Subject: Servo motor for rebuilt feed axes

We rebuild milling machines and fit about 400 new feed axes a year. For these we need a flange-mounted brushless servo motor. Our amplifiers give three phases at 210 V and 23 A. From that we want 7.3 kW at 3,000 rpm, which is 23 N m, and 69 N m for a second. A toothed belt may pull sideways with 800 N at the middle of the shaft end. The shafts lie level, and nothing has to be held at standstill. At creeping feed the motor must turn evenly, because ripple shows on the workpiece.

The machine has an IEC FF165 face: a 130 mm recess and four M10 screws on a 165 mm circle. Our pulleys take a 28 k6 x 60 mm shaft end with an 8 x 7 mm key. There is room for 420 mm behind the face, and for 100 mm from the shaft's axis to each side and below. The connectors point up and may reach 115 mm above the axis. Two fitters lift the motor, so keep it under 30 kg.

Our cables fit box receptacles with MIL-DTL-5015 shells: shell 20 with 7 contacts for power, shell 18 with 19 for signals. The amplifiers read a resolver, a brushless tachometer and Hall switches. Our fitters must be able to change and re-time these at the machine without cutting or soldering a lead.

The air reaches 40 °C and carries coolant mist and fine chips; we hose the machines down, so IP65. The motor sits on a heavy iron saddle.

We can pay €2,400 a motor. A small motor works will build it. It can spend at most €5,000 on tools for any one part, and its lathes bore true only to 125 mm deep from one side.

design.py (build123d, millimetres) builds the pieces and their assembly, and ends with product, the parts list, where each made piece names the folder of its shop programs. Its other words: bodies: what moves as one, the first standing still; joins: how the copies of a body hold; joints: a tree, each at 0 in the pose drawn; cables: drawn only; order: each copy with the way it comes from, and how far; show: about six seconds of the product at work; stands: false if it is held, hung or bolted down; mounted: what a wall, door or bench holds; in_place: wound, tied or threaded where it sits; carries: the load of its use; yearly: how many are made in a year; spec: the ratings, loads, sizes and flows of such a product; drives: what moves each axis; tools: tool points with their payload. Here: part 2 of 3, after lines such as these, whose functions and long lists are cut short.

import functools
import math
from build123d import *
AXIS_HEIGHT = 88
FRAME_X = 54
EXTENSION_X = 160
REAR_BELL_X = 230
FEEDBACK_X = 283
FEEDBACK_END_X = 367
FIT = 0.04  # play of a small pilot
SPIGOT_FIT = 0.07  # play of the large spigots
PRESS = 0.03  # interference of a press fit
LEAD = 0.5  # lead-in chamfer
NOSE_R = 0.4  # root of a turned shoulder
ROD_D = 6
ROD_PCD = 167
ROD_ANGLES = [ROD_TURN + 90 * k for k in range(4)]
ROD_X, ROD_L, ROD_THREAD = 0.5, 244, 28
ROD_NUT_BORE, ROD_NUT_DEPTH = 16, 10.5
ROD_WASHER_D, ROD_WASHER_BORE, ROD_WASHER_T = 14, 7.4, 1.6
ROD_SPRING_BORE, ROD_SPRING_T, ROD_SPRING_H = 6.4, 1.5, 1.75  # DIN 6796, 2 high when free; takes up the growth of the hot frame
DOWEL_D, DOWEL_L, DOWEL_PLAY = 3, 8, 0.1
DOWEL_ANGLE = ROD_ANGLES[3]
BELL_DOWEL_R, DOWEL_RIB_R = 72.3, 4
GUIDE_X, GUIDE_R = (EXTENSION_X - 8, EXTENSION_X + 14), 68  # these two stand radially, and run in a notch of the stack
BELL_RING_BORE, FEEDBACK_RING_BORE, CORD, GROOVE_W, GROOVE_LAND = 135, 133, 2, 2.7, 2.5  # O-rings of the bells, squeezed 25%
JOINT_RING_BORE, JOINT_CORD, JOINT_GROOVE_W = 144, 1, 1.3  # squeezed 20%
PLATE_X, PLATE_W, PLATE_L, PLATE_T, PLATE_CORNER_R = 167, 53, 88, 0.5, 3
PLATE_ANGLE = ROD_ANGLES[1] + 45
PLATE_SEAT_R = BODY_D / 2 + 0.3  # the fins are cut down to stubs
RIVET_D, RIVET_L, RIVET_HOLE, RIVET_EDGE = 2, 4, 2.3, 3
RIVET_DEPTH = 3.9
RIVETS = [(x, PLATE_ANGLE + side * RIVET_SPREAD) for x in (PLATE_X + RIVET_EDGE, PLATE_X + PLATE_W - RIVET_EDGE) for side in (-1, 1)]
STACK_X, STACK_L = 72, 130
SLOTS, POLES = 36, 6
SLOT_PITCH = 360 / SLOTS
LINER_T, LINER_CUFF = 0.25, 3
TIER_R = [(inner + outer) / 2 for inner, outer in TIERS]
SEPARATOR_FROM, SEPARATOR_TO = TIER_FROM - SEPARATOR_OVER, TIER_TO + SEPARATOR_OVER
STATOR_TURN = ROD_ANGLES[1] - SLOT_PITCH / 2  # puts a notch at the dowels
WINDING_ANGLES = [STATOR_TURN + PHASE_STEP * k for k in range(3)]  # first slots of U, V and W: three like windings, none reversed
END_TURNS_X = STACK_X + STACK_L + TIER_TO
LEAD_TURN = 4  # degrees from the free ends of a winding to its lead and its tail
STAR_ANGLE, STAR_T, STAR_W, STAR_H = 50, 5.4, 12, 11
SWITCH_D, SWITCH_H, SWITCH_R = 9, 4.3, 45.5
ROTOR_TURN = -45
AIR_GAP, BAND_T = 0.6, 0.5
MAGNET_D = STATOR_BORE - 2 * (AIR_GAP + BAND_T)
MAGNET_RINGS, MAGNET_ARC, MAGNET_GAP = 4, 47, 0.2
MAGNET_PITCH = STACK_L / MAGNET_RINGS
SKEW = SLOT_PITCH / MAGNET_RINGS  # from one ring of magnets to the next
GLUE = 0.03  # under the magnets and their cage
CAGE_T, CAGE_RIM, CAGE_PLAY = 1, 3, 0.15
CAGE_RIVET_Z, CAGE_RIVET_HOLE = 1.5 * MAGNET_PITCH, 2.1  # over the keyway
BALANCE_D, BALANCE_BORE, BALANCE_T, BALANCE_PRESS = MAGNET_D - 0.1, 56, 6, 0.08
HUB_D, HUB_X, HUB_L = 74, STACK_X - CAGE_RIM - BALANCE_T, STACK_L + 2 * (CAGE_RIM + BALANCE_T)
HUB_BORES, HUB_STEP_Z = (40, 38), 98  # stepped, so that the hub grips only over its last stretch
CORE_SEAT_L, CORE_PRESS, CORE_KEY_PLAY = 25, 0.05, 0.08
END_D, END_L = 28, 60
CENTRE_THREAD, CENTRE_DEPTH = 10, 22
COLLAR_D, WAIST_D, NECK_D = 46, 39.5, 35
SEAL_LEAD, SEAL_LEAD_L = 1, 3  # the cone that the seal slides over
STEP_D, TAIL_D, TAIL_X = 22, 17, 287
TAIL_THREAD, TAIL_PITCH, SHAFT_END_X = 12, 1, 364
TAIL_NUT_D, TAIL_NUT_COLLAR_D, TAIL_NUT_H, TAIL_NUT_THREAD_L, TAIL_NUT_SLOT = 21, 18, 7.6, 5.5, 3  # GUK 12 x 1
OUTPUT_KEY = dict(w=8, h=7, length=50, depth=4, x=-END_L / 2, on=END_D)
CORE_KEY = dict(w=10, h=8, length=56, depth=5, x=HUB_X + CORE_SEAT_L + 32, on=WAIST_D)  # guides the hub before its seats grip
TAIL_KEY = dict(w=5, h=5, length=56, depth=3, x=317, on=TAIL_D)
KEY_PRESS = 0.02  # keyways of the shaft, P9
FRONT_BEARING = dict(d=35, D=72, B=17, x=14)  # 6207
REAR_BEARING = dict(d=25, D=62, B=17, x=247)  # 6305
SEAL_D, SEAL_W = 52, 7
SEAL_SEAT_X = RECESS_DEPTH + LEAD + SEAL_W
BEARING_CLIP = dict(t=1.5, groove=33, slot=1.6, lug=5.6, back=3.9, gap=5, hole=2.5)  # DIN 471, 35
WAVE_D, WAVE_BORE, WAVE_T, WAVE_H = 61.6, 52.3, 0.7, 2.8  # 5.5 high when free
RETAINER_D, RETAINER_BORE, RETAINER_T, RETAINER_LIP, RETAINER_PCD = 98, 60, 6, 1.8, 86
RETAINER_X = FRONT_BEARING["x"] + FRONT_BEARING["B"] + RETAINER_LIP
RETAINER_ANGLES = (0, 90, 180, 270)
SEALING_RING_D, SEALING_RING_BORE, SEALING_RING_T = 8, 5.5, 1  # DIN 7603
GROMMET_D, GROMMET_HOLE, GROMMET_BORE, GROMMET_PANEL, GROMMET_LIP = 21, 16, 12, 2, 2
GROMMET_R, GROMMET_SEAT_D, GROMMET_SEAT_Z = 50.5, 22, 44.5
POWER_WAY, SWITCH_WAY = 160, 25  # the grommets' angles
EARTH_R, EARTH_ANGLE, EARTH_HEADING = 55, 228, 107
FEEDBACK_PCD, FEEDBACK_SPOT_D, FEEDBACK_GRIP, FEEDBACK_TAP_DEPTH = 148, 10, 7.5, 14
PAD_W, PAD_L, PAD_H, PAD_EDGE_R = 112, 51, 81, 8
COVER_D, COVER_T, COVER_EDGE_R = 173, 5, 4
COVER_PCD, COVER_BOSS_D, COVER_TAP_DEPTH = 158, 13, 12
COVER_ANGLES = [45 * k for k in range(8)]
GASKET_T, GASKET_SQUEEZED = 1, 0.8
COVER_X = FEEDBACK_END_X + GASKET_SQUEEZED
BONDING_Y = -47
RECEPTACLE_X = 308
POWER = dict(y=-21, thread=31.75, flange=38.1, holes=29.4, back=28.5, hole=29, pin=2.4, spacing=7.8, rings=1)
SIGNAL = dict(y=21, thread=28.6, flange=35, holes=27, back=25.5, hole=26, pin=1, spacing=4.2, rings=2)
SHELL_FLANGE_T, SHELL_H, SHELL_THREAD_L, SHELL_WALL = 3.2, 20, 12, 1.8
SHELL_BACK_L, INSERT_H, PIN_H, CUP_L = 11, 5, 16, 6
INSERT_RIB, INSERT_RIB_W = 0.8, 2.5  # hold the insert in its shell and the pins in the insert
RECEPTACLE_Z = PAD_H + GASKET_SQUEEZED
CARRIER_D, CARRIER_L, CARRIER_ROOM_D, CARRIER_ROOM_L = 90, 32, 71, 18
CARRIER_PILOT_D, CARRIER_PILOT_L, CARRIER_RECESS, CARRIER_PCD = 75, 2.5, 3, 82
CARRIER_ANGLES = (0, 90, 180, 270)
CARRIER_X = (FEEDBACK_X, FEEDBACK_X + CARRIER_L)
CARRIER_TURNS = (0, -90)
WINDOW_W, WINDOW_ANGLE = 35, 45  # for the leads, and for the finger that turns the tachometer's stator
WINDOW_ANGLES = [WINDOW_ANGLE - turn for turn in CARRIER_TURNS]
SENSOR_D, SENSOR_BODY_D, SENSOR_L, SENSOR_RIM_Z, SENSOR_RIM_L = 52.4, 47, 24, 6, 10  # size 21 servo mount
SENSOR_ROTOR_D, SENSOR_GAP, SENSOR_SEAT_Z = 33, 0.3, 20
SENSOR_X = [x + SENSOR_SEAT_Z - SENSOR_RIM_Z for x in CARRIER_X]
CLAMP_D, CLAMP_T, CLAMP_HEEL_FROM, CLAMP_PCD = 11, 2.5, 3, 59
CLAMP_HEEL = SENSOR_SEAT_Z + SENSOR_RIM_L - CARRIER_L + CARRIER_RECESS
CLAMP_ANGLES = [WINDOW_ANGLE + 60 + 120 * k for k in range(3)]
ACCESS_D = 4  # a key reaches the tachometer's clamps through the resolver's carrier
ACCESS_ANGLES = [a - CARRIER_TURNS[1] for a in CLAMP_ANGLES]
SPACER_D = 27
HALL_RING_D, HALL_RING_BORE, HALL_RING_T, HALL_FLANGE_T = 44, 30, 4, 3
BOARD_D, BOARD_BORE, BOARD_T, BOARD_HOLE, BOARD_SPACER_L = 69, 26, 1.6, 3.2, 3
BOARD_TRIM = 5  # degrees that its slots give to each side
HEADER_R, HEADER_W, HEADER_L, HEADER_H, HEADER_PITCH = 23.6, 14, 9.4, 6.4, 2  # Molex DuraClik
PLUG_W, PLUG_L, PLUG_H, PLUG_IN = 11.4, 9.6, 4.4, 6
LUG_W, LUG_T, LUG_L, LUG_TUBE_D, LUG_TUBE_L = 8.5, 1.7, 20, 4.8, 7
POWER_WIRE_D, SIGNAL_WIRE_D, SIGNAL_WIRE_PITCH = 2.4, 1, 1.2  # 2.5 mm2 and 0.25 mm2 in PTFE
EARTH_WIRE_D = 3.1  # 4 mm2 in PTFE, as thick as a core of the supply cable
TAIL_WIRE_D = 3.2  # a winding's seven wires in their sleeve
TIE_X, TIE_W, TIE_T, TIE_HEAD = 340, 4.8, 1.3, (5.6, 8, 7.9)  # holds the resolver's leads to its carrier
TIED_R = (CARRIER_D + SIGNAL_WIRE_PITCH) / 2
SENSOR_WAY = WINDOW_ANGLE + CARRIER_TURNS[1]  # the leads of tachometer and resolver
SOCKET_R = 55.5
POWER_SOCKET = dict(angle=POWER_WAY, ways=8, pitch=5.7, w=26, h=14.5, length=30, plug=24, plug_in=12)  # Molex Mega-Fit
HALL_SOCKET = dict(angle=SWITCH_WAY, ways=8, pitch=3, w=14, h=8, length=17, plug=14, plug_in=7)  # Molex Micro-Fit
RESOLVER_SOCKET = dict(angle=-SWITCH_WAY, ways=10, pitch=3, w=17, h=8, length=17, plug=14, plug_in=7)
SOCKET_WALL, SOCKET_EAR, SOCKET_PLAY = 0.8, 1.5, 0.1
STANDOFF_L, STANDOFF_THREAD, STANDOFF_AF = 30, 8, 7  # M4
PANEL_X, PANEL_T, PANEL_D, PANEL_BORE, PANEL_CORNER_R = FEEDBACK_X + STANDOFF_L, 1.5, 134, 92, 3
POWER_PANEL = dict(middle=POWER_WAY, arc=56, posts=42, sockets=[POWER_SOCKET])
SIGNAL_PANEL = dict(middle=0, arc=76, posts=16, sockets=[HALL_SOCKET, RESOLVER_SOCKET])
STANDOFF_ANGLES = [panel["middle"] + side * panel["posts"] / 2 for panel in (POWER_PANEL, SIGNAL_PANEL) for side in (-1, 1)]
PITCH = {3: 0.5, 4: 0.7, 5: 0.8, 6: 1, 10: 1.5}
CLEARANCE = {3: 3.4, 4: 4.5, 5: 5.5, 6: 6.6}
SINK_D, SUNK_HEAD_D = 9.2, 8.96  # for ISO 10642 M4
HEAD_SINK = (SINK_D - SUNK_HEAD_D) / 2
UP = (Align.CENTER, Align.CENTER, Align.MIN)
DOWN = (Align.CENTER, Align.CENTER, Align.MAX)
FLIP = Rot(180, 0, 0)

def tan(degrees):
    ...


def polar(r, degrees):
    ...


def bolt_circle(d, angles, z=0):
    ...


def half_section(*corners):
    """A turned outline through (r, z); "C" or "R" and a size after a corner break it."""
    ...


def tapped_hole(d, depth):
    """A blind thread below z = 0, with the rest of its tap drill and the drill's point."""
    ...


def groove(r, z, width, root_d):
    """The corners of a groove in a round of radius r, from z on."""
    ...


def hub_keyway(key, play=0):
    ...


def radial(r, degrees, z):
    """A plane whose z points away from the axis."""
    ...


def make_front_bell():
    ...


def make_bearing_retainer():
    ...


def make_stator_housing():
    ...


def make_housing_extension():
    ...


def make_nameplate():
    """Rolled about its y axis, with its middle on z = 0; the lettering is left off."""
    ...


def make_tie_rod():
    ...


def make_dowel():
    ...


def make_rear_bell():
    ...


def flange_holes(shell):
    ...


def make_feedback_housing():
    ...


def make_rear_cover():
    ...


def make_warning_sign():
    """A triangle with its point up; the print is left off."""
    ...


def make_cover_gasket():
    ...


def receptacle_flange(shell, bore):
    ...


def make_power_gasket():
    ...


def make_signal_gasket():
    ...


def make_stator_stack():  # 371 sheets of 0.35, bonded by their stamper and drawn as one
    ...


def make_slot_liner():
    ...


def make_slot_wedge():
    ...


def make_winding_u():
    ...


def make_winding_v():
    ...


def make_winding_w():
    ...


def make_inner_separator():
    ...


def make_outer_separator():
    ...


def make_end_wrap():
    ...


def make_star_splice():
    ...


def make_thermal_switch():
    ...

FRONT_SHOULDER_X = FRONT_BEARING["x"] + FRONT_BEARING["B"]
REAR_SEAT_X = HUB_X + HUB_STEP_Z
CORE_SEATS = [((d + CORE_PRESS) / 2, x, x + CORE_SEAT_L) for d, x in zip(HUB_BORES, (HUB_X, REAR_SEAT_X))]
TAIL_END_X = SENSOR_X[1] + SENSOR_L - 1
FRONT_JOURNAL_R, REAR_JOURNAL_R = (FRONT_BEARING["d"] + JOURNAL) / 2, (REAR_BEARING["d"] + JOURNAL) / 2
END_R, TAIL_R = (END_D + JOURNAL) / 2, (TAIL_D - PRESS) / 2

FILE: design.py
SHAFT_FRONT = [(CENTRE_THREAD / 2, -END_L), (END_R, -END_L, "C", 1), (END_R, 0, "R", NOSE_R), (FRONT_JOURNAL_R - SEAL_LEAD, 0), (FRONT_JOURNAL_R, SEAL_LEAD_L),
               (FRONT_JOURNAL_R, FRONT_SHOULDER_X, "R", NOSE_R), (COLLAR_D / 2, FRONT_SHOULDER_X, "C", LEAD), (COLLAR_D / 2, HUB_X)]
SHAFT_REAR = [(2, SHAFT_END_X), (TAIL_THREAD / 2, SHAFT_END_X, "C", 1), (TAIL_THREAD / 2, TAIL_END_X), (TAIL_R, TAIL_END_X, "C", LEAD), (TAIL_R, TAIL_X, "R", NOSE_R),
              (STEP_D / 2, TAIL_X, "C", 0.3), (STEP_D / 2, REAR_BEARING["x"] + REAR_BEARING["B"] + 2, "R", NOSE_R), (REAR_JOURNAL_R, REAR_BEARING["x"] + REAR_BEARING["B"] + 2, "C", LEAD),
              (REAR_JOURNAL_R, REAR_BEARING["x"], "R", NOSE_R), (NECK_D / 2, REAR_BEARING["x"], "C", LEAD), (NECK_D / 2, CORE_SEATS[1][2] + 2, "R", NOSE_R),
              (CORE_SEATS[1][0] - LEAD, CORE_SEATS[1][2] + 2), (CORE_SEATS[1][0], CORE_SEATS[1][2]), (CORE_SEATS[1][0], REAR_SEAT_X - 1), (WAIST_D / 2, REAR_SEAT_X - 3),
              (WAIST_D / 2, CORE_SEATS[0][2] + 1), (CORE_SEATS[0][0], CORE_SEATS[0][2]), (CORE_SEATS[0][0], HUB_X, "R", NOSE_R), (COLLAR_D / 2, HUB_X, "C", LEAD), (COLLAR_D / 2, FRONT_SHOULDER_X)]
BEARING_CLIP_GROOVE = groove(FRONT_JOURNAL_R, FRONT_BEARING["x"] - BEARING_CLIP["slot"], BEARING_CLIP["slot"], BEARING_CLIP["groove"])
THREAD_RELIEF = groove(TAIL_THREAD / 2, TAIL_END_X, 2 * TAIL_PITCH, TAIL_THREAD - 1.6 * TAIL_PITCH)
FRONT_CENTRE_D, REAR_CENTRE_D = 14.9, 4  # 60 degree centres


def make_shaft():
    with BuildPart() as shaft:
        revolve(half_section((0, -END_L), *SHAFT_FRONT[1:5], *BEARING_CLIP_GROOVE, *SHAFT_FRONT[5:-1], *SHAFT_REAR[-2:2:-1], *THREAD_RELIEF[1:], SHAFT_REAR[1], (0, SHAFT_END_X)), Axis.Z)
        with Locations(Location((0, 0, -END_L), (180, 0, 0))):
            add(tapped_hole(CENTRE_THREAD, CENTRE_DEPTH), mode=Mode.SUBTRACT)
            Cone(0, FRONT_CENTRE_D / 2, FRONT_CENTRE_D / 2 / tan(30), align=DOWN, mode=Mode.SUBTRACT)
        with Locations((0, 0, SHAFT_END_X)):
            Cone(0, REAR_CENTRE_D / 2, REAR_CENTRE_D / 2 / tan(30), align=DOWN, mode=Mode.SUBTRACT)
        for key in (OUTPUT_KEY, CORE_KEY, TAIL_KEY):
            with BuildSketch(radial(key["on"] / 2 - key["depth"], 0, key["x"])):
                SlotOverall(key["length"], key["w"] - KEY_PRESS)
            extrude(amount=key["h"], mode=Mode.SUBTRACT)
    return shaft.part


def ring_section(d, bore, length):
    return half_section((bore / 2, 0, "C", LEAD), (d / 2, 0), (d / 2, length), (bore / 2, length, "C", LEAD))


STUB_R = (BALANCE_BORE + BALANCE_PRESS) / 2
HUB_STUB = [(STUB_R, 0, "C", LEAD), (STUB_R, BALANCE_T, "R", NOSE_R), (HUB_D / 2, BALANCE_T, "C", LEAD)]
HUB_REAR_STUB = [(r, HUB_L - z, *edge) for r, z, *edge in HUB_STUB]
HUB_BORE = [(HUB_BORES[0] / 2, 0, "C", LEAD), (HUB_BORES[0] / 2, HUB_STEP_Z - 1), (HUB_BORES[1] / 2, HUB_STEP_Z + 1), (HUB_BORES[1] / 2, HUB_L, "C", LEAD)]
CAGE_RIVET_X = STACK_X + CAGE_RIVET_Z
CAGE_R = HUB_D / 2 + GLUE


def make_rotor_hub():
    with BuildPart() as hub:
        revolve(half_section(*HUB_STUB, *HUB_REAR_STUB[::-1], *HUB_BORE[::-1]), Axis.Z)
        extrude(hub_keyway(CORE_KEY, CORE_KEY_PLAY), HUB_L, mode=Mode.SUBTRACT)
        with Locations(radial(HUB_D / 2, 0, CAGE_RIVET_X - HUB_X)):
            Cylinder(RIVET_D / 2, 2 * RIVET_DEPTH, mode=Mode.SUBTRACT)
    return hub.part


def make_balance_plate():
    with BuildPart() as plate:
        revolve(ring_section(BALANCE_D, BALANCE_BORE, BALANCE_T), Axis.Z)
    return plate.part


def magnet_turn(ring, pole):
    """From the keyway, which lies between two poles."""
    return 360 / POLES * (pole + 0.5) + SKEW * (ring - (MAGNET_RINGS - 1) / 2)


CAGE_WINDOW_ARC = MAGNET_ARC + 2 * math.degrees(CAGE_PLAY / CAGE_R)


def make_magnet_cage():
    """A rolled strip with a stepped window for each pole: every magnet has its place, and the steps give the skew."""
    seat = half_section((CAGE_R - 1, 0), (CAGE_R + CAGE_T + 1, 0), (CAGE_R + CAGE_T + 1, MAGNET_PITCH), (CAGE_R - 1, MAGNET_PITCH))
    with BuildPart() as window:
        for ring in range(MAGNET_RINGS):
            revolve(Pos(0, 0, ring * MAGNET_PITCH) * Rot(0, 0, magnet_turn(ring, 0) - CAGE_WINDOW_ARC / 2) * seat, Axis.Z, CAGE_WINDOW_ARC)
    with BuildPart() as cage:
        with Locations((0, 0, -CAGE_RIM)):
            Cylinder(CAGE_R + CAGE_T, STACK_L + 2 * CAGE_RIM, align=UP, rotation=(0, 0, 180))
        Hole(CAGE_R)
        with PolarLocations(0, POLES):
            add(window.part, mode=Mode.SUBTRACT)
        with Locations(radial(CAGE_R, 0, CAGE_RIVET_Z)):
            Cylinder(CAGE_RIVET_HOLE / 2, 4 * CAGE_T, mode=Mode.SUBTRACT)
    return cage.part


def make_magnet():
    with BuildPart() as magnet:
        arc = half_section((CAGE_R, 0), (MAGNET_D / 2, 0), (MAGNET_D / 2, MAGNET_PITCH - MAGNET_GAP), (CAGE_R, MAGNET_PITCH - MAGNET_GAP))
        revolve(Rot(0, 0, -MAGNET_ARC / 2) * arc, Axis.Z, MAGNET_ARC)
    return magnet.part


def tube(d, bore, length):
    with BuildPart() as ring:
        Cylinder(d / 2, length, align=UP)
        Hole(bore / 2)
    return ring.part


def make_rotor_band():
    return tube(MAGNET_D + 2 * BAND_T, MAGNET_D, HUB_L)


def parallel_key(key):
    with BuildPart() as part:
        with BuildSketch():
            SlotOverall(key["length"], key["w"])
        extrude(amount=key["h"])
        chamfer([e for f in part.faces().filter_by(Plane.XY) for e in f.edges()], 0.3)
    return part.part


def make_output_key():
    return parallel_key(OUTPUT_KEY)


def make_core_key():
    return parallel_key(CORE_KEY)


def make_tail_key():
    return parallel_key(TAIL_KEY)


# ---------------------------------------------------------------- Bearings and seals


def bearing_ring(bearing, outer):
    # The outer ring carries both shields, and the row of balls as one bead that runs in the inner ring's raceway
    r, big, width = bearing["d"] / 2, bearing["D"] / 2, bearing["B"]
    land, rim, ball, play = r + 0.32 * (big - r), big - 0.25 * (big - r), 0.29 * (big - r), 0.03
    corners = ([(land + 0.3, LEAD), (rim, LEAD), (rim, 0), (big, 0, "R", 1.1), (big, width, "R", 1.1), (rim, width), (rim, width - LEAD), (land + 0.3, width - LEAD)] if outer
               else [(r, 0, "R", 1.1), (land, 0), (land, width), (r, width, "R", 1.1)])
    rings = half_section(*corners)
    with BuildPart() as ring:
        with BuildSketch(Plane.XZ):
            add(Plane.XZ.to_local_coords(rings))
            with Locations(((r + big) / 2, width / 2)):
                Circle(ball if outer else ball + play, mode=Mode.ADD if outer else Mode.SUBTRACT)
        revolve(axis=Axis.Z)
    return ring.part


def make_front_bearing_inner():
    return bearing_ring(FRONT_BEARING, False)


def make_front_bearing_outer():
    return bearing_ring(FRONT_BEARING, True)


def make_rear_bearing_inner():
    return bearing_ring(REAR_BEARING, False)


def make_rear_bearing_outer():
    return bearing_ring(REAR_BEARING, True)


def make_shaft_seal():
    """Fitted with its sprung lip outward, against the oil of a gearbox or a jet of water, and with grease between its two lips."""
    r, room = FRONT_BEARING["d"] / 2, (SEAL_D - FRONT_BEARING["d"]) / 2
    case = [(0.93, 0), (1, 0.1), (1, 0.9), (0.93, 1), (0.76, 1), (0.72, 0.95), (0.72, 0.28)]
    lip = [(0.3, 0.28), (0.25, 0.42), (0.3, 0.56), (0.41, 0.66), (0.3, 0.76), (0.36, 0.8), (0.36, 0.88), (0.3, 0.95), (0.23, 0.95), (0, 0.72), (0.205, 0.28), (0.21, 0.184),
           (0, 0.1), (0, 0.04), (0.22, 0.02), (0.22, 0)]
    with BuildPart() as seal:
        revolve(half_section(*[(r + a * room, b * SEAL_W) for a, b in case], *[(r + a * SEAL_W, b * SEAL_W) for a, b in lip]), Axis.Z)
    return seal.part


def make_bearing_circlip():
    clip = BEARING_CLIP
    inner, lug, back, gap, hole = clip["groove"] / 2, clip["lug"], clip["back"], clip["gap"], clip["hole"]
    wide, across = 2 * hole, gap / 2 + hole
    with BuildPart() as ring:
        with BuildSketch():
            with Locations((0, 0.2 * back)):
                Circle(inner + 0.8 * back)
            with Locations((-across, -0.6 * inner), (across, -0.6 * inner)):
                Rectangle(wide, inner + lug, align=(Align.CENTER, Align.MAX))
            Circle(inner + lug, mode=Mode.INTERSECT)
            Circle(inner, mode=Mode.SUBTRACT)
            Rectangle(gap, inner + 2 * lug, align=(Align.CENTER, Align.MAX), mode=Mode.SUBTRACT)
            with Locations(*[(side * across, -math.sqrt((inner + lug - hole) ** 2 - across**2)) for side in (-1, 1)]):
                Circle(hole / 2, mode=Mode.SUBTRACT)
        extrude(amount=clip["t"])
    return ring.part


def make_wave_washer():
    wave = (WAVE_H - WAVE_T) / 2
    rims = [Edge.make_spline([(*polar(d / 2, a), wave + wave * math.cos(math.radians(3 * a))) for a in range(0, 360, 10)], periodic=True) for d in (WAVE_BORE, WAVE_D)]
    with BuildPart() as washer:
        extrude(Face.make_surface_from_curves(*rims), amount=WAVE_T, dir=(0, 0, 1))
    return washer.part


def o_ring(bore, cord):
    with BuildPart() as ring:
        Torus((bore + cord) / 2, cord / 2)
    return ring.part


def make_bell_o_ring():
    return o_ring(BELL_RING_BORE, CORD)


def make_frame_o_ring():
    return o_ring(JOINT_RING_BORE, JOINT_CORD)


def make_feedback_o_ring():
    return o_ring(FEEDBACK_RING_BORE, CORD)


def make_sealing_ring():
    return tube(SEALING_RING_D, SEALING_RING_BORE, SEALING_RING_T)


def make_grommet():
    r, hole, bore, top = GROMMET_D / 2, GROMMET_HOLE / 2, GROMMET_BORE / 2, GROMMET_PANEL + GROMMET_LIP
    with BuildPart() as grommet:
        revolve(half_section((bore, -GROMMET_LIP, "R", 0.4), (r, -GROMMET_LIP, "R", 0.8), (r, 0, "R", 0.8), (hole, 0), (hole, GROMMET_PANEL), (r, GROMMET_PANEL, "R", 0.8),
                             (r, top, "R", 0.8), (bore, top, "R", 0.4)), Axis.Z)
    return grommet.part


# ---------------------------------------------------------------- Feedback

CARRIER_PILOT_R = (CARRIER_PILOT_D - SPIGOT_FIT) / 2
CARRIER_FLOOR = CARRIER_L - CARRIER_RECESS
CARRIER_HOLE_R = SENSOR_BODY_D / 2 + LEAD
CARRIER_OUTSIDE = [(CARRIER_ROOM_D / 2, -CARRIER_PILOT_L), (CARRIER_PILOT_R, -CARRIER_PILOT_L, "C", LEAD), (CARRIER_PILOT_R, 0, "R", NOSE_R), (CARRIER_D / 2, 0, "C", 0.3), (CARRIER_D / 2, CARRIER_L)]
CARRIER_ROOM = [(CARRIER_ROOM_D / 2, -CARRIER_PILOT_L), (CARRIER_ROOM_D / 2, CARRIER_ROOM_L, "R", NOSE_R), (CARRIER_HOLE_R, CARRIER_ROOM_L), (CARRIER_HOLE_R, SENSOR_SEAT_Z)]
CARRIER_SEAT = [(CARRIER_D / 2, CARRIER_L), (CARRIER_PILOT_D / 2, CARRIER_L, "C", LEAD), (CARRIER_PILOT_D / 2, CARRIER_FLOOR, "R", NOSE_R), ((SENSOR_D + FIT) / 2, CARRIER_FLOOR, "C", 0.3),
                ((SENSOR_D + FIT) / 2, SENSOR_SEAT_Z, "R", NOSE_R), (CARRIER_HOLE_R, SENSOR_SEAT_Z)]


def make_sensor_carrier():
    with BuildPart() as carrier:
        revolve(half_section(*CARRIER_OUTSIDE, *CARRIER_SEAT[1:], *CARRIER_ROOM[2:0:-1]), Axis.Z)
        with Locations(*bolt_circle(CARRIER_PCD, CARRIER_ANGLES)):
            Hole(CLEARANCE[4] / 2)
        with Locations(*bolt_circle(CLAMP_PCD, CLAMP_ANGLES)):
            Hole(3 / 2)
        with Locations(*bolt_circle(CLAMP_PCD, ACCESS_ANGLES)):
            Hole(ACCESS_D / 2)
        with Locations(*[Rot(0, 0, a) * Pos(0, 0, CARRIER_ROOM_L - 1) for a in WINDOW_ANGLES]):
            Box(CARRIER_D, WINDOW_W, CARRIER_L, align=(Align.MIN, Align.CENTER, Align.MAX), mode=Mode.SUBTRACT)
    return carrier.part


def make_sensor_clamp():
    """A lever: its heel stands on the carrier, its toe on the sensor's rim, and the screw draws it down between them."""
    with BuildPart() as clamp:
        with Locations((0, 0, -CLAMP_HEEL)):
            Cylinder(CLAMP_D / 2, CLAMP_HEEL + CLAMP_T, align=UP)
        Hole(CLEARANCE[3] / 2)
        with Locations((CLAMP_HEEL_FROM, 0, 0)):
            Box(CLAMP_D, CLAMP_D, CLAMP_HEEL, align=(Align.MAX, Align.CENTER, Align.MAX), mode=Mode.SUBTRACT)
    return clamp.part


def tie_loop(out):
    """Round the carrier, and over the six leads that lie on it."""
    r, top, side = CARRIER_D / 2 + out, TIED_R + SIGNAL_WIRE_PITCH / 2 + out, 3 * SIGNAL_WIRE_PITCH
    leaves = math.degrees(math.atan2(side, top) + math.acos(r / math.hypot(top, side)))
    with BuildSketch() as loop:
        with BuildLine():
            Polyline(polar(r, -leaves), (top, -side), (top, side), polar(r, leaves))
            ThreePointArc(polar(r, leaves), (-r, 0), polar(r, -leaves))
        make_face()
    return loop.sketch


def make_cable_tie():
    outside, inside = tie_loop(TIE_T), tie_loop(0)
    with BuildPart() as tie:
        with Locations((-(CARRIER_D + TIE_T) / 2, 0, 0)):
            Box(*TIE_HEAD, align=(Align.MAX, Align.CENTER, Align.CENTER))
        fillet(tie.edges().filter_by(Axis.X), TIE_T)
        with BuildSketch():
            add(outside)
            add(inside, mode=Mode.SUBTRACT)
        extrude(amount=TIE_W / 2, both=True)
    return tie.part


SPACER_L = SENSOR_X[1] - SENSOR_X[0] - SENSOR_L


def make_sensor_spacer():
    with BuildPart() as spacer:
        revolve(ring_section(SPACER_D, TAIL_D, SPACER_L), Axis.Z)
        extrude(hub_keyway(TAIL_KEY), SPACER_L, mode=Mode.SUBTRACT)
    return spacer.part


HALL_HUB_L = SENSOR_X[0] - TAIL_X
HALL_HUB_OUTSIDE = [(TAIL_D / 2, 0), (HALL_RING_BORE / 2 - FIT, 0, "C", LEAD), (HALL_RING_BORE / 2 - FIT, HALL_RING_T, "R", 0.2), (HALL_RING_D / 2, HALL_RING_T),
                    (HALL_RING_D / 2, HALL_RING_T + HALL_FLANGE_T), (SPACER_D / 2, HALL_RING_T + HALL_FLANGE_T, "R", NOSE_R), (SPACER_D / 2, HALL_HUB_L), (TAIL_D / 2, HALL_HUB_L)]


def make_hall_hub():
    with BuildPart() as hub:
        revolve(half_section((TAIL_D / 2, 0, "C", LEAD), *HALL_HUB_OUTSIDE[1:-1], (TAIL_D / 2, HALL_HUB_L, "C", LEAD)), Axis.Z)
        extrude(hub_keyway(TAIL_KEY), HALL_HUB_L, mode=Mode.SUBTRACT)
    return hub.part


def make_hall_magnet():
    with BuildPart() as ring:
        revolve(ring_section(HALL_RING_D, HALL_RING_BORE, HALL_RING_T), Axis.Z)
    return ring.part


BOARD_SLOT_ANGLES = [a - WINDOW_ANGLE for a in CLAMP_ANGLES]


def make_hall_board():
    with BuildPart() as board:
        with BuildSketch():
            Circle(BOARD_D / 2)
            Circle(BOARD_BORE / 2, mode=Mode.SUBTRACT)
            for a in BOARD_SLOT_ANGLES:
                SlotArc(Edge.make_circle(CLAMP_PCD / 2, start_angle=a - BOARD_TRIM, end_angle=a + BOARD_TRIM), BOARD_HOLE, mode=Mode.SUBTRACT)
        extrude(amount=BOARD_T)
    return board.part


def make_board_spacer():
    return tube(6, BOARD_HOLE, BOARD_SPACER_L)


def make_hall_header():
    with BuildPart() as header:
        Box(HEADER_L, HEADER_W, HEADER_H, align=(Align.MIN, Align.CENTER, Align.MIN))
        with Locations((HEADER_L - PLUG_IN, 0, HEADER_H / 2)):
            Box(PLUG_IN, PLUG_W - PRESS, PLUG_H, align=(Align.MIN, Align.CENTER, Align.CENTER), mode=Mode.SUBTRACT)
    return header.part


def make_hall_plug():
    with BuildPart() as plug:
        Box(PLUG_L, PLUG_W, PLUG_H, align=(Align.MIN, Align.CENTER, Align.CENTER))
        with Locations((PLUG_IN, 0, PLUG_H / 2)):  # the latch
            Box(PLUG_L - PLUG_IN, PLUG_W / 2, 1, align=(Align.MIN, Align.CENTER, Align.MIN))
    return plug.part


def sensor_stator():
    bore, body, rim, rim_end = SENSOR_ROTOR_D / 2 + SENSOR_GAP, SENSOR_BODY_D / 2, SENSOR_D / 2, SENSOR_RIM_Z + SENSOR_RIM_L
    with BuildPart() as stator:
        revolve(half_section((bore + 1, 0), (body, 0, "R", 2), (body, SENSOR_RIM_Z), (rim, SENSOR_RIM_Z, "C", LEAD), (rim, rim_end), (body, rim_end), (body, SENSOR_L, "R", 2),
                             (bore + 1, SENSOR_L), (bore, rim_end), (bore, SENSOR_RIM_Z)), Axis.Z)
    return stator.part


def sensor_rotor():
    with BuildPart() as rotor:
        revolve(half_section((TAIL_D / 2, 0, "C", LEAD), (SPACER_D / 2, 0), (SPACER_D / 2, 2), (SENSOR_ROTOR_D / 2, 2, "R", 1), (SENSOR_ROTOR_D / 2, SENSOR_L - 2, "R", 1),
                             (SPACER_D / 2, SENSOR_L - 2), (SPACER_D / 2, SENSOR_L), (TAIL_D / 2, SENSOR_L, "C", LEAD)), Axis.Z)
        extrude(hub_keyway(TAIL_KEY), SENSOR_L, mode=Mode.SUBTRACT)
    return rotor.part


def make_tachometer_stator():
    return sensor_stator()


def make_tachometer_rotor():
    return sensor_rotor()


def make_resolver_stator():
    return sensor_stator()


def make_resolver_rotor():
    return sensor_rotor()


# ---------------------------------------------------------------- Receptacles and earth


def pin_places(shell):
    """The middle pin, then one or two hexagons round it."""
    step = shell["spacing"]
    places = [(0, 0), *[polar(step, 30 + 60 * k) for k in range(6)]]
    return places + [polar(step * (2, math.sqrt(3))[k % 2], 30 + 30 * k) for k in range(12)] * (shell["rings"] - 1)


def shell_bore(shell):
    return shell["thread"] - 2 * SHELL_WALL


def receptacle_shell(shell):
    r, bore, back, neck = shell["thread"] / 2, shell_bore(shell) / 2, shell["back"] / 2, SHELL_H - SHELL_THREAD_L
    with BuildPart() as body:
        extrude(receptacle_flange(shell, shell["back"] - SHELL_WALL), SHELL_FLANGE_T)
        revolve(half_section((back - SHELL_WALL, -SHELL_BACK_L), (back, -SHELL_BACK_L, "C", LEAD), (back, 0), (r - 1, 0), (r - 1, neck - 1), (r, neck), (r, SHELL_H, "C", LEAD),
                             (bore, SHELL_H), (bore, INSERT_H), (back - SHELL_WALL, INSERT_H)), Axis.Z)
        Cylinder(back - SHELL_WALL + INSERT_RIB, INSERT_RIB_W, align=UP, mode=Mode.SUBTRACT)
        with Locations((bore + LEAD, 0, INSERT_H)):  # polarising key
            Box(2, 2.4, SHELL_H - INSERT_H - 1, align=(Align.MAX, Align.CENTER, Align.MIN))
    return body.part


def receptacle_insert(shell):
    with BuildPart() as insert:
        with BuildSketch(Plane.XY.offset(-SHELL_BACK_L)):
            Circle(shell["back"] / 2 - SHELL_WALL)
        extrude(amount=SHELL_BACK_L + INSERT_H)
        Cylinder(shell["back"] / 2 - SHELL_WALL + INSERT_RIB, INSERT_RIB_W, align=UP)
        with Locations(*pin_places(shell)):
            Hole(shell["pin"] / 2)
            Cylinder(shell["pin"] / 2 + INSERT_RIB, INSERT_RIB_W, align=UP, mode=Mode.SUBTRACT)
    return insert.part


def contact(shell):
    r, end = shell["pin"] / 2, -SHELL_BACK_L - CUP_L
    with BuildPart() as pin:
        revolve(half_section((0, PIN_H), (r, PIN_H, "R", 0.8 * r), (r, -SHELL_BACK_L), (1.6 * r, -SHELL_BACK_L), (1.6 * r, end), (1.1 * r, end), (1.1 * r, end + CUP_L / 2), (0, end + CUP_L / 2)), Axis.Z)
        Cylinder(r + INSERT_RIB, INSERT_RIB_W, align=UP)
    return pin.part


def make_power_receptacle():
    return receptacle_shell(POWER)


def make_power_insert():
    return receptacle_insert(POWER)


def make_power_pin():
    return contact(POWER)


def make_signal_receptacle():
    return receptacle_shell(SIGNAL)


def make_signal_insert():
    return receptacle_insert(SIGNAL)


def make_signal_pin():
    return contact(SIGNAL)


def socket_places(socket):
    """Its ways as (outward, aside): the inner row, then the outer one."""
    count = socket["ways"] // 2
    return [(row * socket["pitch"] / 2, (k - (count - 1) / 2) * socket["pitch"]) for row in (-1, 1) for k in range(count)]


def plug_nose(socket, play):
    """The outline that goes into the socket; a cut corner keys it."""
    with BuildSketch() as nose:
        Rectangle(socket["h"] - 2 * SOCKET_WALL + play, socket["w"] - 2 * SOCKET_WALL + play)
        chamfer(nose.vertices().sort_by(Axis((0, 0, 0), (1, 1, 0)))[0], socket["pitch"] / 3)
    return nose.sketch


def socket_mouth(socket):
    return (socket["length"] + PANEL_T) / 2


def panel_socket(socket):
    """Snaps into its panel, which lies on z = 0, between an ear and a barb at each end."""
    side, mouth, pocket = socket["w"] / 2, socket_mouth(socket), plug_nose(socket, -PRESS)
    with BuildPart() as body:
        with Locations((0, 0, mouth)):
            Box(socket["h"], socket["w"], socket["length"], align=DOWN)
        with BuildSketch(Plane.YZ):
            Polygon((side, PANEL_T), (side + SOCKET_EAR, PANEL_T), (side + SOCKET_EAR, PANEL_T + SOCKET_EAR), (side, PANEL_T + SOCKET_EAR), align=None)
            Polygon((side, 0), (side, -2 * SOCKET_EAR), (side + SOCKET_EAR / 3, 0), align=None)
            mirror(about=Plane.YZ)
        extrude(amount=socket["h"] / 4, both=True)
        extrude(Pos(0, 0, mouth) * pocket, socket["plug_in"], dir=(0, 0, -1), mode=Mode.SUBTRACT)
    return body.part


def latching_plug(socket):
    nose = plug_nose(socket, 0)
    with BuildPart() as plug:
        extrude(nose, socket["plug"])
        with Locations((socket["h"] / 2 - SOCKET_WALL, 0, socket["plug_in"])):  # the latch
            Box(socket["pitch"] / 2 + SOCKET_WALL, 1.2 * socket["pitch"], socket["plug"] - socket["plug_in"], align=(Align.MIN, Align.CENTER, Align.MIN))
    return plug.part


def make_power_socket():
    return panel_socket(POWER_SOCKET)


def make_power_plug():
    return latching_plug(POWER_SOCKET)


def make_commutation_socket():
    return panel_socket(HALL_SOCKET)


def make_commutation_plug():
    return latching_plug(HALL_SOCKET)


def make_resolver_socket():
    return panel_socket(RESOLVER_SOCKET)


def make_resolver_plug():
    return latching_plug(RESOLVER_SOCKET)


def socket_panel(panel):
    """A sector on two standoffs, with its middle on x."""
    with BuildPart() as plate:
        with BuildSketch() as outline:
            Polygon((0, 0), polar(PANEL_D, -panel["arc"] / 2), polar(PANEL_D, panel["arc"] / 2), align=None)
            Circle(PANEL_D / 2, mode=Mode.INTERSECT)
            Circle(PANEL_BORE / 2, mode=Mode.SUBTRACT)
            fillet(outline.vertices().filter_by(lambda v: abs(v.Y) > 1), PANEL_CORNER_R)
            with Locations(*bolt_circle(2 * SOCKET_R, (-panel["posts"] / 2, panel["posts"] / 2))):
                Circle(CLEARANCE[4] / 2, mode=Mode.SUBTRACT)
            for socket in panel["sockets"]:
                with Locations(Rot(0, 0, socket["angle"] - panel["middle"]) * Pos(SOCKET_R, 0)):
                    Rectangle(socket["h"] + 2 * SOCKET_PLAY, socket["w"] + 2 * SOCKET_PLAY, mode=Mode.SUBTRACT)
        extrude(amount=PANEL_T)
    return plate.part


def make_power_panel():
    return socket_panel(POWER_PANEL)


def make_signal_panel():
    return socket_panel(SIGNAL_PANEL)


def make_standoff():
    relief, core = 1.5 * PITCH[4], 4 / 2 - 0.65 * PITCH[4]
    with BuildPart() as standoff:
        Cylinder(0.59 * STANDOFF_AF, STANDOFF_L, align=UP)
        chamfer(standoff.edges().filter_by(GeomType.CIRCLE), 0.08 * STANDOFF_AF)
        with BuildSketch():
            RegularPolygon(STANDOFF_AF / 2, 6, major_radius=False, rotation=30)
        extrude(amount=STANDOFF_L, mode=Mode.INTERSECT)
        with Locations((0, 0, STANDOFF_L)):
            Cylinder(4 / 2, STANDOFF_THREAD, align=DOWN, mode=Mode.SUBTRACT)
        revolve(half_section((0, -STANDOFF_THREAD), (4 / 2, -STANDOFF_THREAD, "C", 0.6 * PITCH[4]), (4 / 2, -relief), (core, -relief), (core, 0), (0, 0)), Axis.Z)
    return standoff.part


def make_earth_lug():
    end = LUG_L - LUG_W / 2
    with BuildPart() as lug:
        with BuildSketch():
            Circle(LUG_W / 2)
            Rectangle(end - LUG_TUBE_L + 1, LUG_TUBE_D, align=(Align.MIN, Align.CENTER))
            Circle(5.3 / 2, mode=Mode.SUBTRACT)
        extrude(amount=LUG_T)
        with BuildSketch(Plane.YZ.offset(end)):
            with Locations((0, LUG_TUBE_D / 2 + 0.1)):
                Circle(LUG_TUBE_D / 2)
                Circle(EARTH_WIRE_D / 2, mode=Mode.SUBTRACT)
        extrude(amount=-LUG_TUBE_L)
    return lug.part


# ---------------------------------------------------------------- Fasteners


def shank(d, length):
    return [(0, -length), (d / 2, -length, "C", 0.12 * d), (d / 2, 0)]


def cap_screw(d, length):
    head, key = {3: (5.5, 2.5), 4: (7, 3), 5: (8.5, 4)}[d]
    with BuildPart() as screw:
        revolve(half_section(*shank(d, length), (head / 2, 0), (head / 2, d, "C", 0.1 * d), (0, d)), Axis.Z)
        with BuildSketch(Plane.XY.offset(d)):
            RegularPolygon(key / 2, 6, major_radius=False)
        extrude(amount=-0.55 * d, mode=Mode.SUBTRACT)
    return screw.part


def pan_screw(d, length):
    head, high = {3: (5.6, 2.4), 4: (8, 3.1)}[d]
    with BuildPart() as screw:
        revolve(half_section(*shank(d, length), (head / 2, 0), (head / 2, high, "R", 0.55 * high), (0, high)), Axis.Z)
        with BuildSketch(Plane.XY.offset(high)):
            with PolarLocations(0, 2, angular_range=180):
                Rectangle(0.52 * head, 0.12 * head)
        extrude(amount=-0.55 * high, mode=Mode.SUBTRACT)
    return screw.part


TAIL_WASHER_T, EARTH_WASHER_T = 2.5, 1.2


def make_panel_screw():
    return cap_screw(4, 8)


def make_housing_screw():
    return cap_screw(5, 20)


def make_carrier_screw():
    return cap_screw(4, 70)


def make_sensor_screw():
    return cap_screw(3, 10)


def make_earth_screw():
    return cap_screw(5, 12)


def make_receptacle_screw():
    return pan_screw(3, 10)


def make_bonding_screw():
    return pan_screw(4, 8)

def make_countersunk_screw():
    with BuildPart() as screw:
        revolve(half_section(*shank(4, 16)[:2], (4 / 2, (4 - SUNK_HEAD_D) / 2), (SUNK_HEAD_D / 2, 0), (0, 0)), Axis.Z)
        with BuildSketch():
            RegularPolygon(2.5 / 2, 6, major_radius=False)
        extrude(amount=-1.8, mode=Mode.SUBTRACT)
    return screw.part


def make_rod_nut():
    r, flats, corner, high = ROD_D / 2, 5, 5.9, 5.2
    with BuildPart() as nut:
        with BuildSketch():
            RegularPolygon(flats, 6, major_radius=False)
        extrude(amount=high)
        revolve(half_section((r, 0), (flats - 0.1, 0), (corner, 0.7), (corner, high - 0.7), (flats - 0.1, high), (r, high)), Axis.Z, mode=Mode.INTERSECT)
    return nut.part


def make_tail_nut():
    r, rim, collar = TAIL_THREAD / 2, TAIL_NUT_D / 2, TAIL_NUT_COLLAR_D / 2
    with BuildPart() as nut:
        revolve(half_section((r, 0), (rim, 0, "C", LEAD), (rim, TAIL_NUT_THREAD_L, "C", LEAD), (collar - 0.3, TAIL_NUT_THREAD_L), (collar - 0.3, TAIL_NUT_H, "R", 1), (r, TAIL_NUT_H)), Axis.Z)
        with PolarLocations(collar, 4):
            Box(TAIL_NUT_SLOT, TAIL_NUT_SLOT, TAIL_NUT_H, align=(Align.MIN, Align.CENTER, Align.MIN), mode=Mode.SUBTRACT)
    return nut.part


def make_rod_washer():
    return tube(ROD_WASHER_D, ROD_WASHER_BORE, ROD_WASHER_T)


def make_rod_spring():
    bore, rim, rise, land = ROD_SPRING_BORE / 2, ROD_WASHER_D / 2, ROD_SPRING_H - ROD_SPRING_T, 0.5
    with BuildPart() as spring:
        revolve(half_section((bore, rise), (rim - land, 0), (rim, 0), (rim, ROD_SPRING_T), (bore + land, ROD_SPRING_H), (bore, ROD_SPRING_H)), Axis.Z)
    return spring.part


def make_tail_washer():
    return tube(24, 13, TAIL_WASHER_T)


def make_earth_washer():
    return tube(9.2, 5.1, EARTH_WASHER_T)


def make_drive_rivet():
    with BuildPart() as rivet:
        revolve(half_section((0, -RIVET_L), (RIVET_D / 2, -RIVET_L, "C", 0.3), (RIVET_D / 2, 0), (1.75, 0), (1.75, 1.2, "R", 1.1), (0, 1.2)), Axis.Z)
    return rivet.part


# ---------------------------------------------------------------- Places

MOTOR = Plane((0, 0, AXIS_HEIGHT), x_dir=(0, 1, 0), z_dir=(1, 0, 0)).location


def at(x, degrees=0, r=0):
    """On the axis at x, turned, and moved out by r."""
    return MOTOR * Pos(0, 0, x) * Rot(0, 0, degrees) * Pos(r, 0, 0)


def outward(x, degrees, r):
    return MOTOR * radial(r, degrees, x).location


def in_keyway(key):
    return outward(key["x"], ROTOR_TURN, key["on"] / 2 - key["depth"])


def above_pad(y, height, place=(0, 0)):
    return Pos(RECEPTACLE_X + place[0], y + place[1], AXIS_HEIGHT + height)


def on_panel(socket, z=0):
    return at(PANEL_X + z, socket["angle"], SOCKET_R)


def plugged(socket):
    return on_panel(socket, socket_mouth(socket) - socket["plug_in"])


MAGNET_PLACES = [(STACK_X + ring * MAGNET_PITCH + MAGNET_GAP / 2, ROTOR_TURN + magnet_turn(ring, pole)) for ring in range(MAGNET_RINGS) for pole in range(POLES)]
SLOT_ANGLES = [STATOR_TURN + SLOT_PITCH * k for k in range(SLOTS)]
SEPARATOR_X = (STACK_X - SEPARATOR_TO, STACK_X + STACK_L + SEPARATOR_FROM)
ROD_SPRING_X = ROD_NUT_DEPTH - ROD_WASHER_T
CLAMP_PLACES = [at(x + CARRIER_FLOOR + CLAMP_HEEL, a + turn, CLAMP_PCD / 2) for x, turn in zip(CARRIER_X, CARRIER_TURNS) for a in CLAMP_ANGLES]
GASKET_SINK = (GASKET_T - GASKET_SQUEEZED) / 2
PLUG_R = HEADER_R + HEADER_L - PLUG_IN
PLUG_X = FEEDBACK_X + BOARD_T + HEADER_H / 2
EARTH_PLACE = at(FEEDBACK_X, EARTH_ANGLE, EARTH_R) * Rot(0, 0, EARTH_HEADING - EARTH_ANGLE)

if __name__ == "__main__":
    liner, wedge, inner_separator, outer_separator, end_wrap = make_slot_liner(), make_slot_wedge(), make_inner_separator(), make_outer_separator(), make_end_wrap()
    magnet, dowel, sealing_ring, standoff = make_magnet(), make_dowel(), make_sealing_ring(), make_standoff()
    balance_plate, bell_o_ring, grommet, carrier, clamp = make_balance_plate(), make_bell_o_ring(), make_grommet(), make_sensor_carrier(), make_sensor_clamp()
    rod, rod_washer, rod_spring, rod_nut, rivet, board_spacer = make_tie_rod(), make_rod_washer(), make_rod_spring(), make_rod_nut(), make_drive_rivet(), make_board_spacer()
    panel_screw, housing_screw, carrier_screw, sensor_screw = make_panel_screw(), make_housing_screw(), make_carrier_screw(), make_sensor_screw()
    receptacle_screw, countersunk_screw, power_pin, signal_pin = make_receptacle_screw(), make_countersunk_screw(), make_power_pin(), make_signal_pin()
    assembly = Compound(children=[
        at(0) * make_front_bell(),  # Front bell-1
        at(FRAME_X) * make_stator_housing(),  # Stator housing-1
        at(EXTENSION_X) * make_housing_extension(),  # Housing extension-1
        at(REAR_BELL_X) * make_rear_bell(),  # Rear bell-1
        at(FEEDBACK_X) * make_feedback_housing(),  # Feedback housing-1
        at(COVER_X) * make_rear_cover(),  # Rear cover-1
        at(FEEDBACK_END_X - GASKET_SINK) * make_cover_gasket(),  # Cover gasket-1
        *[at(COVER_X + COVER_T - HEAD_SINK, a, COVER_PCD / 2) * countersunk_screw for a in COVER_ANGLES],  # Cover screw
        at(COVER_X + COVER_T) * make_warning_sign(),  # Warning sign-1
        *[at(FEEDBACK_X + FEEDBACK_GRIP, a, FEEDBACK_PCD / 2) * sealing_ring for a in ROD_ANGLES],  # Housing sealing ring
        *[at(FEEDBACK_X + FEEDBACK_GRIP + SEALING_RING_T, a, FEEDBACK_PCD / 2) * housing_screw for a in ROD_ANGLES],  # Housing screw
        *[at(ROD_X, a, ROD_PCD / 2) * rod for a in ROD_ANGLES],  # Tie rod
        *[at(ROD_NUT_DEPTH, a, ROD_PCD / 2) * FLIP * rod_washer for a in ROD_ANGLES],  # Rod washer
        *[at(ROD_SPRING_X, a, ROD_PCD / 2) * FLIP * rod_spring for a in ROD_ANGLES],  # Rod spring washer
        *[at(ROD_SPRING_X - ROD_SPRING_H, a, ROD_PCD / 2) * FLIP * rod_nut for a in ROD_ANGLES],  # Rod nut
        *[at(x - DOWEL_L / 2, DOWEL_ANGLE, BELL_DOWEL_R) * dowel for x in (FRAME_X, REAR_BELL_X)],  # Bell dowel
        *[at(x) * bell_o_ring for x in (FRAME_X + GROOVE_LAND + GROOVE_W / 2, REAR_BELL_X - GROOVE_LAND - GROOVE_W / 2)],  # Bell O-ring
        at(EXTENSION_X + GROOVE_LAND + JOINT_GROOVE_W / 2) * make_frame_o_ring(),  # Frame O-ring-1
        at(FEEDBACK_X + GROOVE_LAND + GROOVE_W / 2) * make_feedback_o_ring(),  # Feedback O-ring-1
        outward(PLATE_X + PLATE_W / 2, PLATE_ANGLE, PLATE_SEAT_R) * Rot(0, 0, 90) * make_nameplate(),  # Nameplate-1
        *[outward(x, a, PLATE_SEAT_R + PLATE_T) * rivet for x, a in RIVETS],  # Drive rivet
        at(STACK_X, STATOR_TURN) * make_stator_stack(),  # Stator stack-1
        *[outward(x, DOWEL_ANGLE, GUIDE_R) * dowel for x in GUIDE_X],  # Stator dowel
        *[at(STACK_X - LINER_CUFF, a) * liner for a in SLOT_ANGLES],  # Slot liner
        *[at(STACK_X - LINER_CUFF, a) * wedge for a in SLOT_ANGLES],  # Slot wedge
        at(STACK_X, WINDING_ANGLES[0]) * make_winding_u(),  # Winding U-1
        at(STACK_X, WINDING_ANGLES[1]) * make_winding_v(),  # Winding V-1
        at(STACK_X, WINDING_ANGLES[2]) * make_winding_w(),  # Winding W-1
        *[at(x) * inner_separator for x in SEPARATOR_X],  # Inner separator
        *[at(x) * outer_separator for x in SEPARATOR_X],  # Outer separator
        *[at(x) * end_wrap for x in SEPARATOR_X],  # End wrap
        at(END_TURNS_X, STAR_ANGLE, TIER_R[1]) * make_star_splice(),  # Star splice-1
        at(END_TURNS_X, SWITCH_WAY, SWITCH_R) * make_thermal_switch(),  # Thermal switch-1
        *[at(REAR_BELL_X + GROMMET_SEAT_Z, a, GROMMET_R) * grommet for a in (POWER_WAY, SWITCH_WAY)],  # Grommet
        at(0, ROTOR_TURN) * make_shaft(),  # Shaft-1
        in_keyway(OUTPUT_KEY) * make_output_key(),  # Output key-1
        in_keyway(CORE_KEY) * make_core_key(),  # Core key-1
        in_keyway(TAIL_KEY) * make_tail_key(),  # Tail key-1
        at(HUB_X, ROTOR_TURN) * make_rotor_hub(),  # Rotor hub-1
        at(STACK_X, ROTOR_TURN) * make_magnet_cage(),  # Magnet cage-1
        outward(CAGE_RIVET_X, ROTOR_TURN, CAGE_R + CAGE_T) * rivet,  # Cage rivet-1
        *[at(x) * balance_plate for x in (HUB_X, HUB_X + HUB_L - BALANCE_T)],  # Balance plate
        *[at(x, a) * magnet for x, a in MAGNET_PLACES],  # Magnet
        at(HUB_X) * make_rotor_band(),  # Rotor band-1
        at(FRONT_BEARING["x"]) * make_front_bearing_inner(),  # Front bearing inner-1
        at(FRONT_BEARING["x"]) * make_front_bearing_outer(),  # Front bearing outer-1
        at(REAR_BEARING["x"]) * make_rear_bearing_inner(),  # Rear bearing inner-1
        at(REAR_BEARING["x"]) * make_rear_bearing_outer(),  # Rear bearing outer-1
        at(FRONT_BEARING["x"] - BEARING_CLIP["t"], ROTOR_TURN) * make_bearing_circlip(),  # Bearing circlip-1
        at(RETAINER_X) * make_bearing_retainer(),  # Bearing retainer-1
        *[at(RETAINER_X + RETAINER_T - HEAD_SINK, a, RETAINER_PCD / 2) * countersunk_screw for a in RETAINER_ANGLES],  # Retainer screw
        at(SEAL_SEAT_X) * FLIP * make_shaft_seal(),  # Shaft seal-1
        at(REAR_BEARING["x"] + REAR_BEARING["B"]) * make_wave_washer(),  # Wave washer-1
        *[at(FEEDBACK_X - BOARD_SPACER_L, a, CLAMP_PCD / 2) * board_spacer for a in CLAMP_ANGLES],  # Board spacer
        at(FEEDBACK_X, WINDOW_ANGLE) * make_hall_board(),  # Hall board-1
        at(FEEDBACK_X + BOARD_T, WINDOW_ANGLE, HEADER_R) * make_hall_header(),  # Hall header-1
        at(PLUG_X, WINDOW_ANGLE, PLUG_R) * make_hall_plug(),  # Hall plug-1
        *[at(FEEDBACK_X + BOARD_T, a, CLAMP_PCD / 2) * sensor_screw for a in CLAMP_ANGLES],  # Board screw
        at(TAIL_X, ROTOR_TURN) * make_hall_hub(),  # Hall hub-1
        at(TAIL_X, ROTOR_TURN) * make_hall_magnet(),  # Hall magnet-1
        *[at(x, turn) * carrier for x, turn in zip(CARRIER_X, CARRIER_TURNS)],  # Sensor carrier
        *[at(CARRIER_X[1] + CARRIER_L, a, CARRIER_PCD / 2) * carrier_screw for a in CARRIER_ANGLES],  # Carrier screw
        at(SENSOR_X[0], WINDOW_ANGLE) * make_tachometer_stator(),  # Tachometer stator-1
        at(SENSOR_X[0], ROTOR_TURN) * make_tachometer_rotor(),  # Tachometer rotor-1
        at(SENSOR_X[0] + SENSOR_L, ROTOR_TURN) * make_sensor_spacer(),  # Sensor spacer-1
        at(SENSOR_X[1], WINDOW_ANGLE) * make_resolver_stator(),  # Resolver stator-1
        at(SENSOR_X[1], ROTOR_TURN) * make_resolver_rotor(),  # Resolver rotor-1
        *[place * clamp for place in CLAMP_PLACES],  # Sensor clamp
        *[place * Pos(0, 0, CLAMP_T) * sensor_screw for place in CLAMP_PLACES],  # Clamp screw
        at(TIE_X, SENSOR_WAY) * make_cable_tie(),  # Cable tie-1
        at(SENSOR_X[1] + SENSOR_L) * make_tail_washer(),  # Tail washer-1
        at(SENSOR_X[1] + SENSOR_L + TAIL_WASHER_T) * make_tail_nut(),  # Tail nut-1
        *[at(FEEDBACK_X, a, SOCKET_R) * standoff for a in STANDOFF_ANGLES],  # Standoff
        at(PANEL_X, POWER_PANEL["middle"]) * make_power_panel(),  # Power panel-1
        at(PANEL_X, SIGNAL_PANEL["middle"]) * make_signal_panel(),  # Signal panel-1
        *[at(PANEL_X + PANEL_T, a, SOCKET_R) * panel_screw for a in STANDOFF_ANGLES],  # Panel screw
        on_panel(POWER_SOCKET) * make_power_socket(),  # Power socket-1
        plugged(POWER_SOCKET) * make_power_plug(),  # Power plug-1
        on_panel(HALL_SOCKET) * make_commutation_socket(),  # Commutation socket-1
        plugged(HALL_SOCKET) * make_commutation_plug(),  # Commutation plug-1
        on_panel(RESOLVER_SOCKET) * make_resolver_socket(),  # Resolver socket-1
        plugged(RESOLVER_SOCKET) * make_resolver_plug(),  # Resolver plug-1
        EARTH_PLACE * make_earth_lug(),  # Earth lug-1
        EARTH_PLACE * Pos(0, 0, LUG_T) * make_earth_washer(),  # Earth washer-1
        EARTH_PLACE * Pos(0, 0, LUG_T + EARTH_WASHER_T) * make_earth_screw(),  # Earth screw-1
        above_pad(POWER["y"], PAD_H - GASKET_SINK) * make_power_gasket(),  # Power gasket-1
        above_pad(POWER["y"], RECEPTACLE_Z) * make_power_receptacle(),  # Power receptacle-1
        above_pad(POWER["y"], RECEPTACLE_Z) * make_power_insert(),  # Power insert-1
        *[above_pad(POWER["y"], RECEPTACLE_Z, place) * power_pin for place in pin_places(POWER)],  # Power pin
        above_pad(SIGNAL["y"], PAD_H - GASKET_SINK) * make_signal_gasket(),  # Signal gasket-1
        above_pad(SIGNAL["y"], RECEPTACLE_Z) * make_signal_receptacle(),  # Signal receptacle-1
        above_pad(SIGNAL["y"], RECEPTACLE_Z) * make_signal_insert(),  # Signal insert-1
        *[above_pad(SIGNAL["y"], RECEPTACLE_Z, place) * signal_pin for place in pin_places(SIGNAL)],  # Signal pin
        *[above_pad(shell["y"], RECEPTACLE_Z + SHELL_FLANGE_T, place) * receptacle_screw for shell in (POWER, SIGNAL) for place in flange_holes(shell)],  # Receptacle screw
        above_pad(BONDING_Y, PAD_H) * make_bonding_screw(),  # Bonding screw-1
    ])


# ---------------------------------------------------------------- Wiring


def spot(x, r, degrees, aside=0):
    """A point at x, r from the axis, and aside from that radius."""
    (y, z), (v, w) = polar(r, degrees), polar(aside, degrees + 90)
    return [x, y + v, AXIS_HEIGHT + z + w]


def way(degrees):
    return [0, *polar(1, degrees)]


FRONT, REAR, UPWARD, DOWNWARD = [-1, 0, 0], [1, 0, 0], [0, 0, 1], [0, 0, -1]
CUP_Z = AXIS_HEIGHT + RECEPTACLE_Z - SHELL_BACK_L - CUP_L
GROMMET_X = REAR_BELL_X + GROMMET_SEAT_Z + GROMMET_PANEL / 2
BEND = 4  # the radius of a lead's bends, in diameters


def wire(d, colour, *corners):
    """Straight runs from corner to corner, with a bend at each."""
    corners = [Vector(*corner) for corner in corners]
    runs = [(end - start).normalized() for start, end in zip(corners, corners[1:])]
    points = [(corners[0], runs[0])]
    for corner, before, after in zip(corners[1:], runs, runs[1:]):
        leg = BEND * d * tan(before.get_angle(after) / 2)
        points += [(corner - before * leg, before), (corner + after * leg, after)]
    return {"d": d, "finish": f"{colour} plastic", "through": [["frame", list(place), list(heading)] for place, heading in [*points, (corners[-1], runs[-1])]]}


def in_line(socket, n, x):
    out, aside = socket_places(socket)[n]
    return spot(x, SOCKET_R + out, socket["angle"], aside)


def into_socket(socket, n, ahead):
    """The last corner of a lead, and its contact at the back of way n."""
    back = PANEL_X + socket_mouth(socket) - socket["length"]
    return [in_line(socket, n, x) for x in (back - ahead, back)]


def through_grommet(degrees, out, aside):
    return [spot(GROMMET_X + along, GROMMET_R + out, degrees, aside) for along in (-12, 6.5)]


def phase_lead(phase, row):
    out, pitch = (row - 0.5) * (POWER_WIRE_D + 0.2), POWER_WIRE_D + 0.8
    rising = [spot(END_TURNS_X + along, TIER_R[phase] + out, WINDING_ANGLES[phase] + LEAD_TURN) for along in (0, 11)]
    return wire(POWER_WIRE_D, PHASE_COLOURS[phase], *rising, *through_grommet(POWER_WAY, out, pitch * (phase - 1)), *into_socket(POWER_SOCKET, phase + 4 * row, 4))


def star_tail(phase):
    """From the last coil of a winding, along its own tier, to the splice."""
    r, start, x = TIER_R[phase], WINDING_ANGLES[phase] - SLOT_PITCH - LEAD_TURN, END_TURNS_X + STAR_H / 2 + (TAIL_WIRE_D + 0.1) * (0, -1, 1)[phase]
    along = [spot(x, r, start - 18 - 20 * k) for k in range(2 * phase + 1)]
    return wire(TAIL_WIRE_D, "#efe6c8", spot(END_TURNS_X, r, start), *along, *[spot(x, TIER_R[1], STAR_ANGLE, STAR_W / 2 + ahead) for ahead in (6, 0)])


def earth_lead():
    end = (EARTH_PLACE * Pos(LUG_L - LUG_W / 2, 0, LUG_TUBE_D / 2 + 0.1)).position
    return wire(EARTH_WIRE_D, "green", end, in_line(POWER_SOCKET, EARTH_WAY, end.X), into_socket(POWER_SOCKET, EARTH_WAY, 0)[1])


def switch_lead(side, n):
    rising = [spot(END_TURNS_X + SWITCH_H + along, SWITCH_R + 1.5 * side, SWITCH_WAY) for along in (0, 10)]
    return wire(SIGNAL_WIRE_D, "white", *rising, *through_grommet(SWITCH_WAY, side, 0), *into_socket(HALL_SOCKET, n, 10))
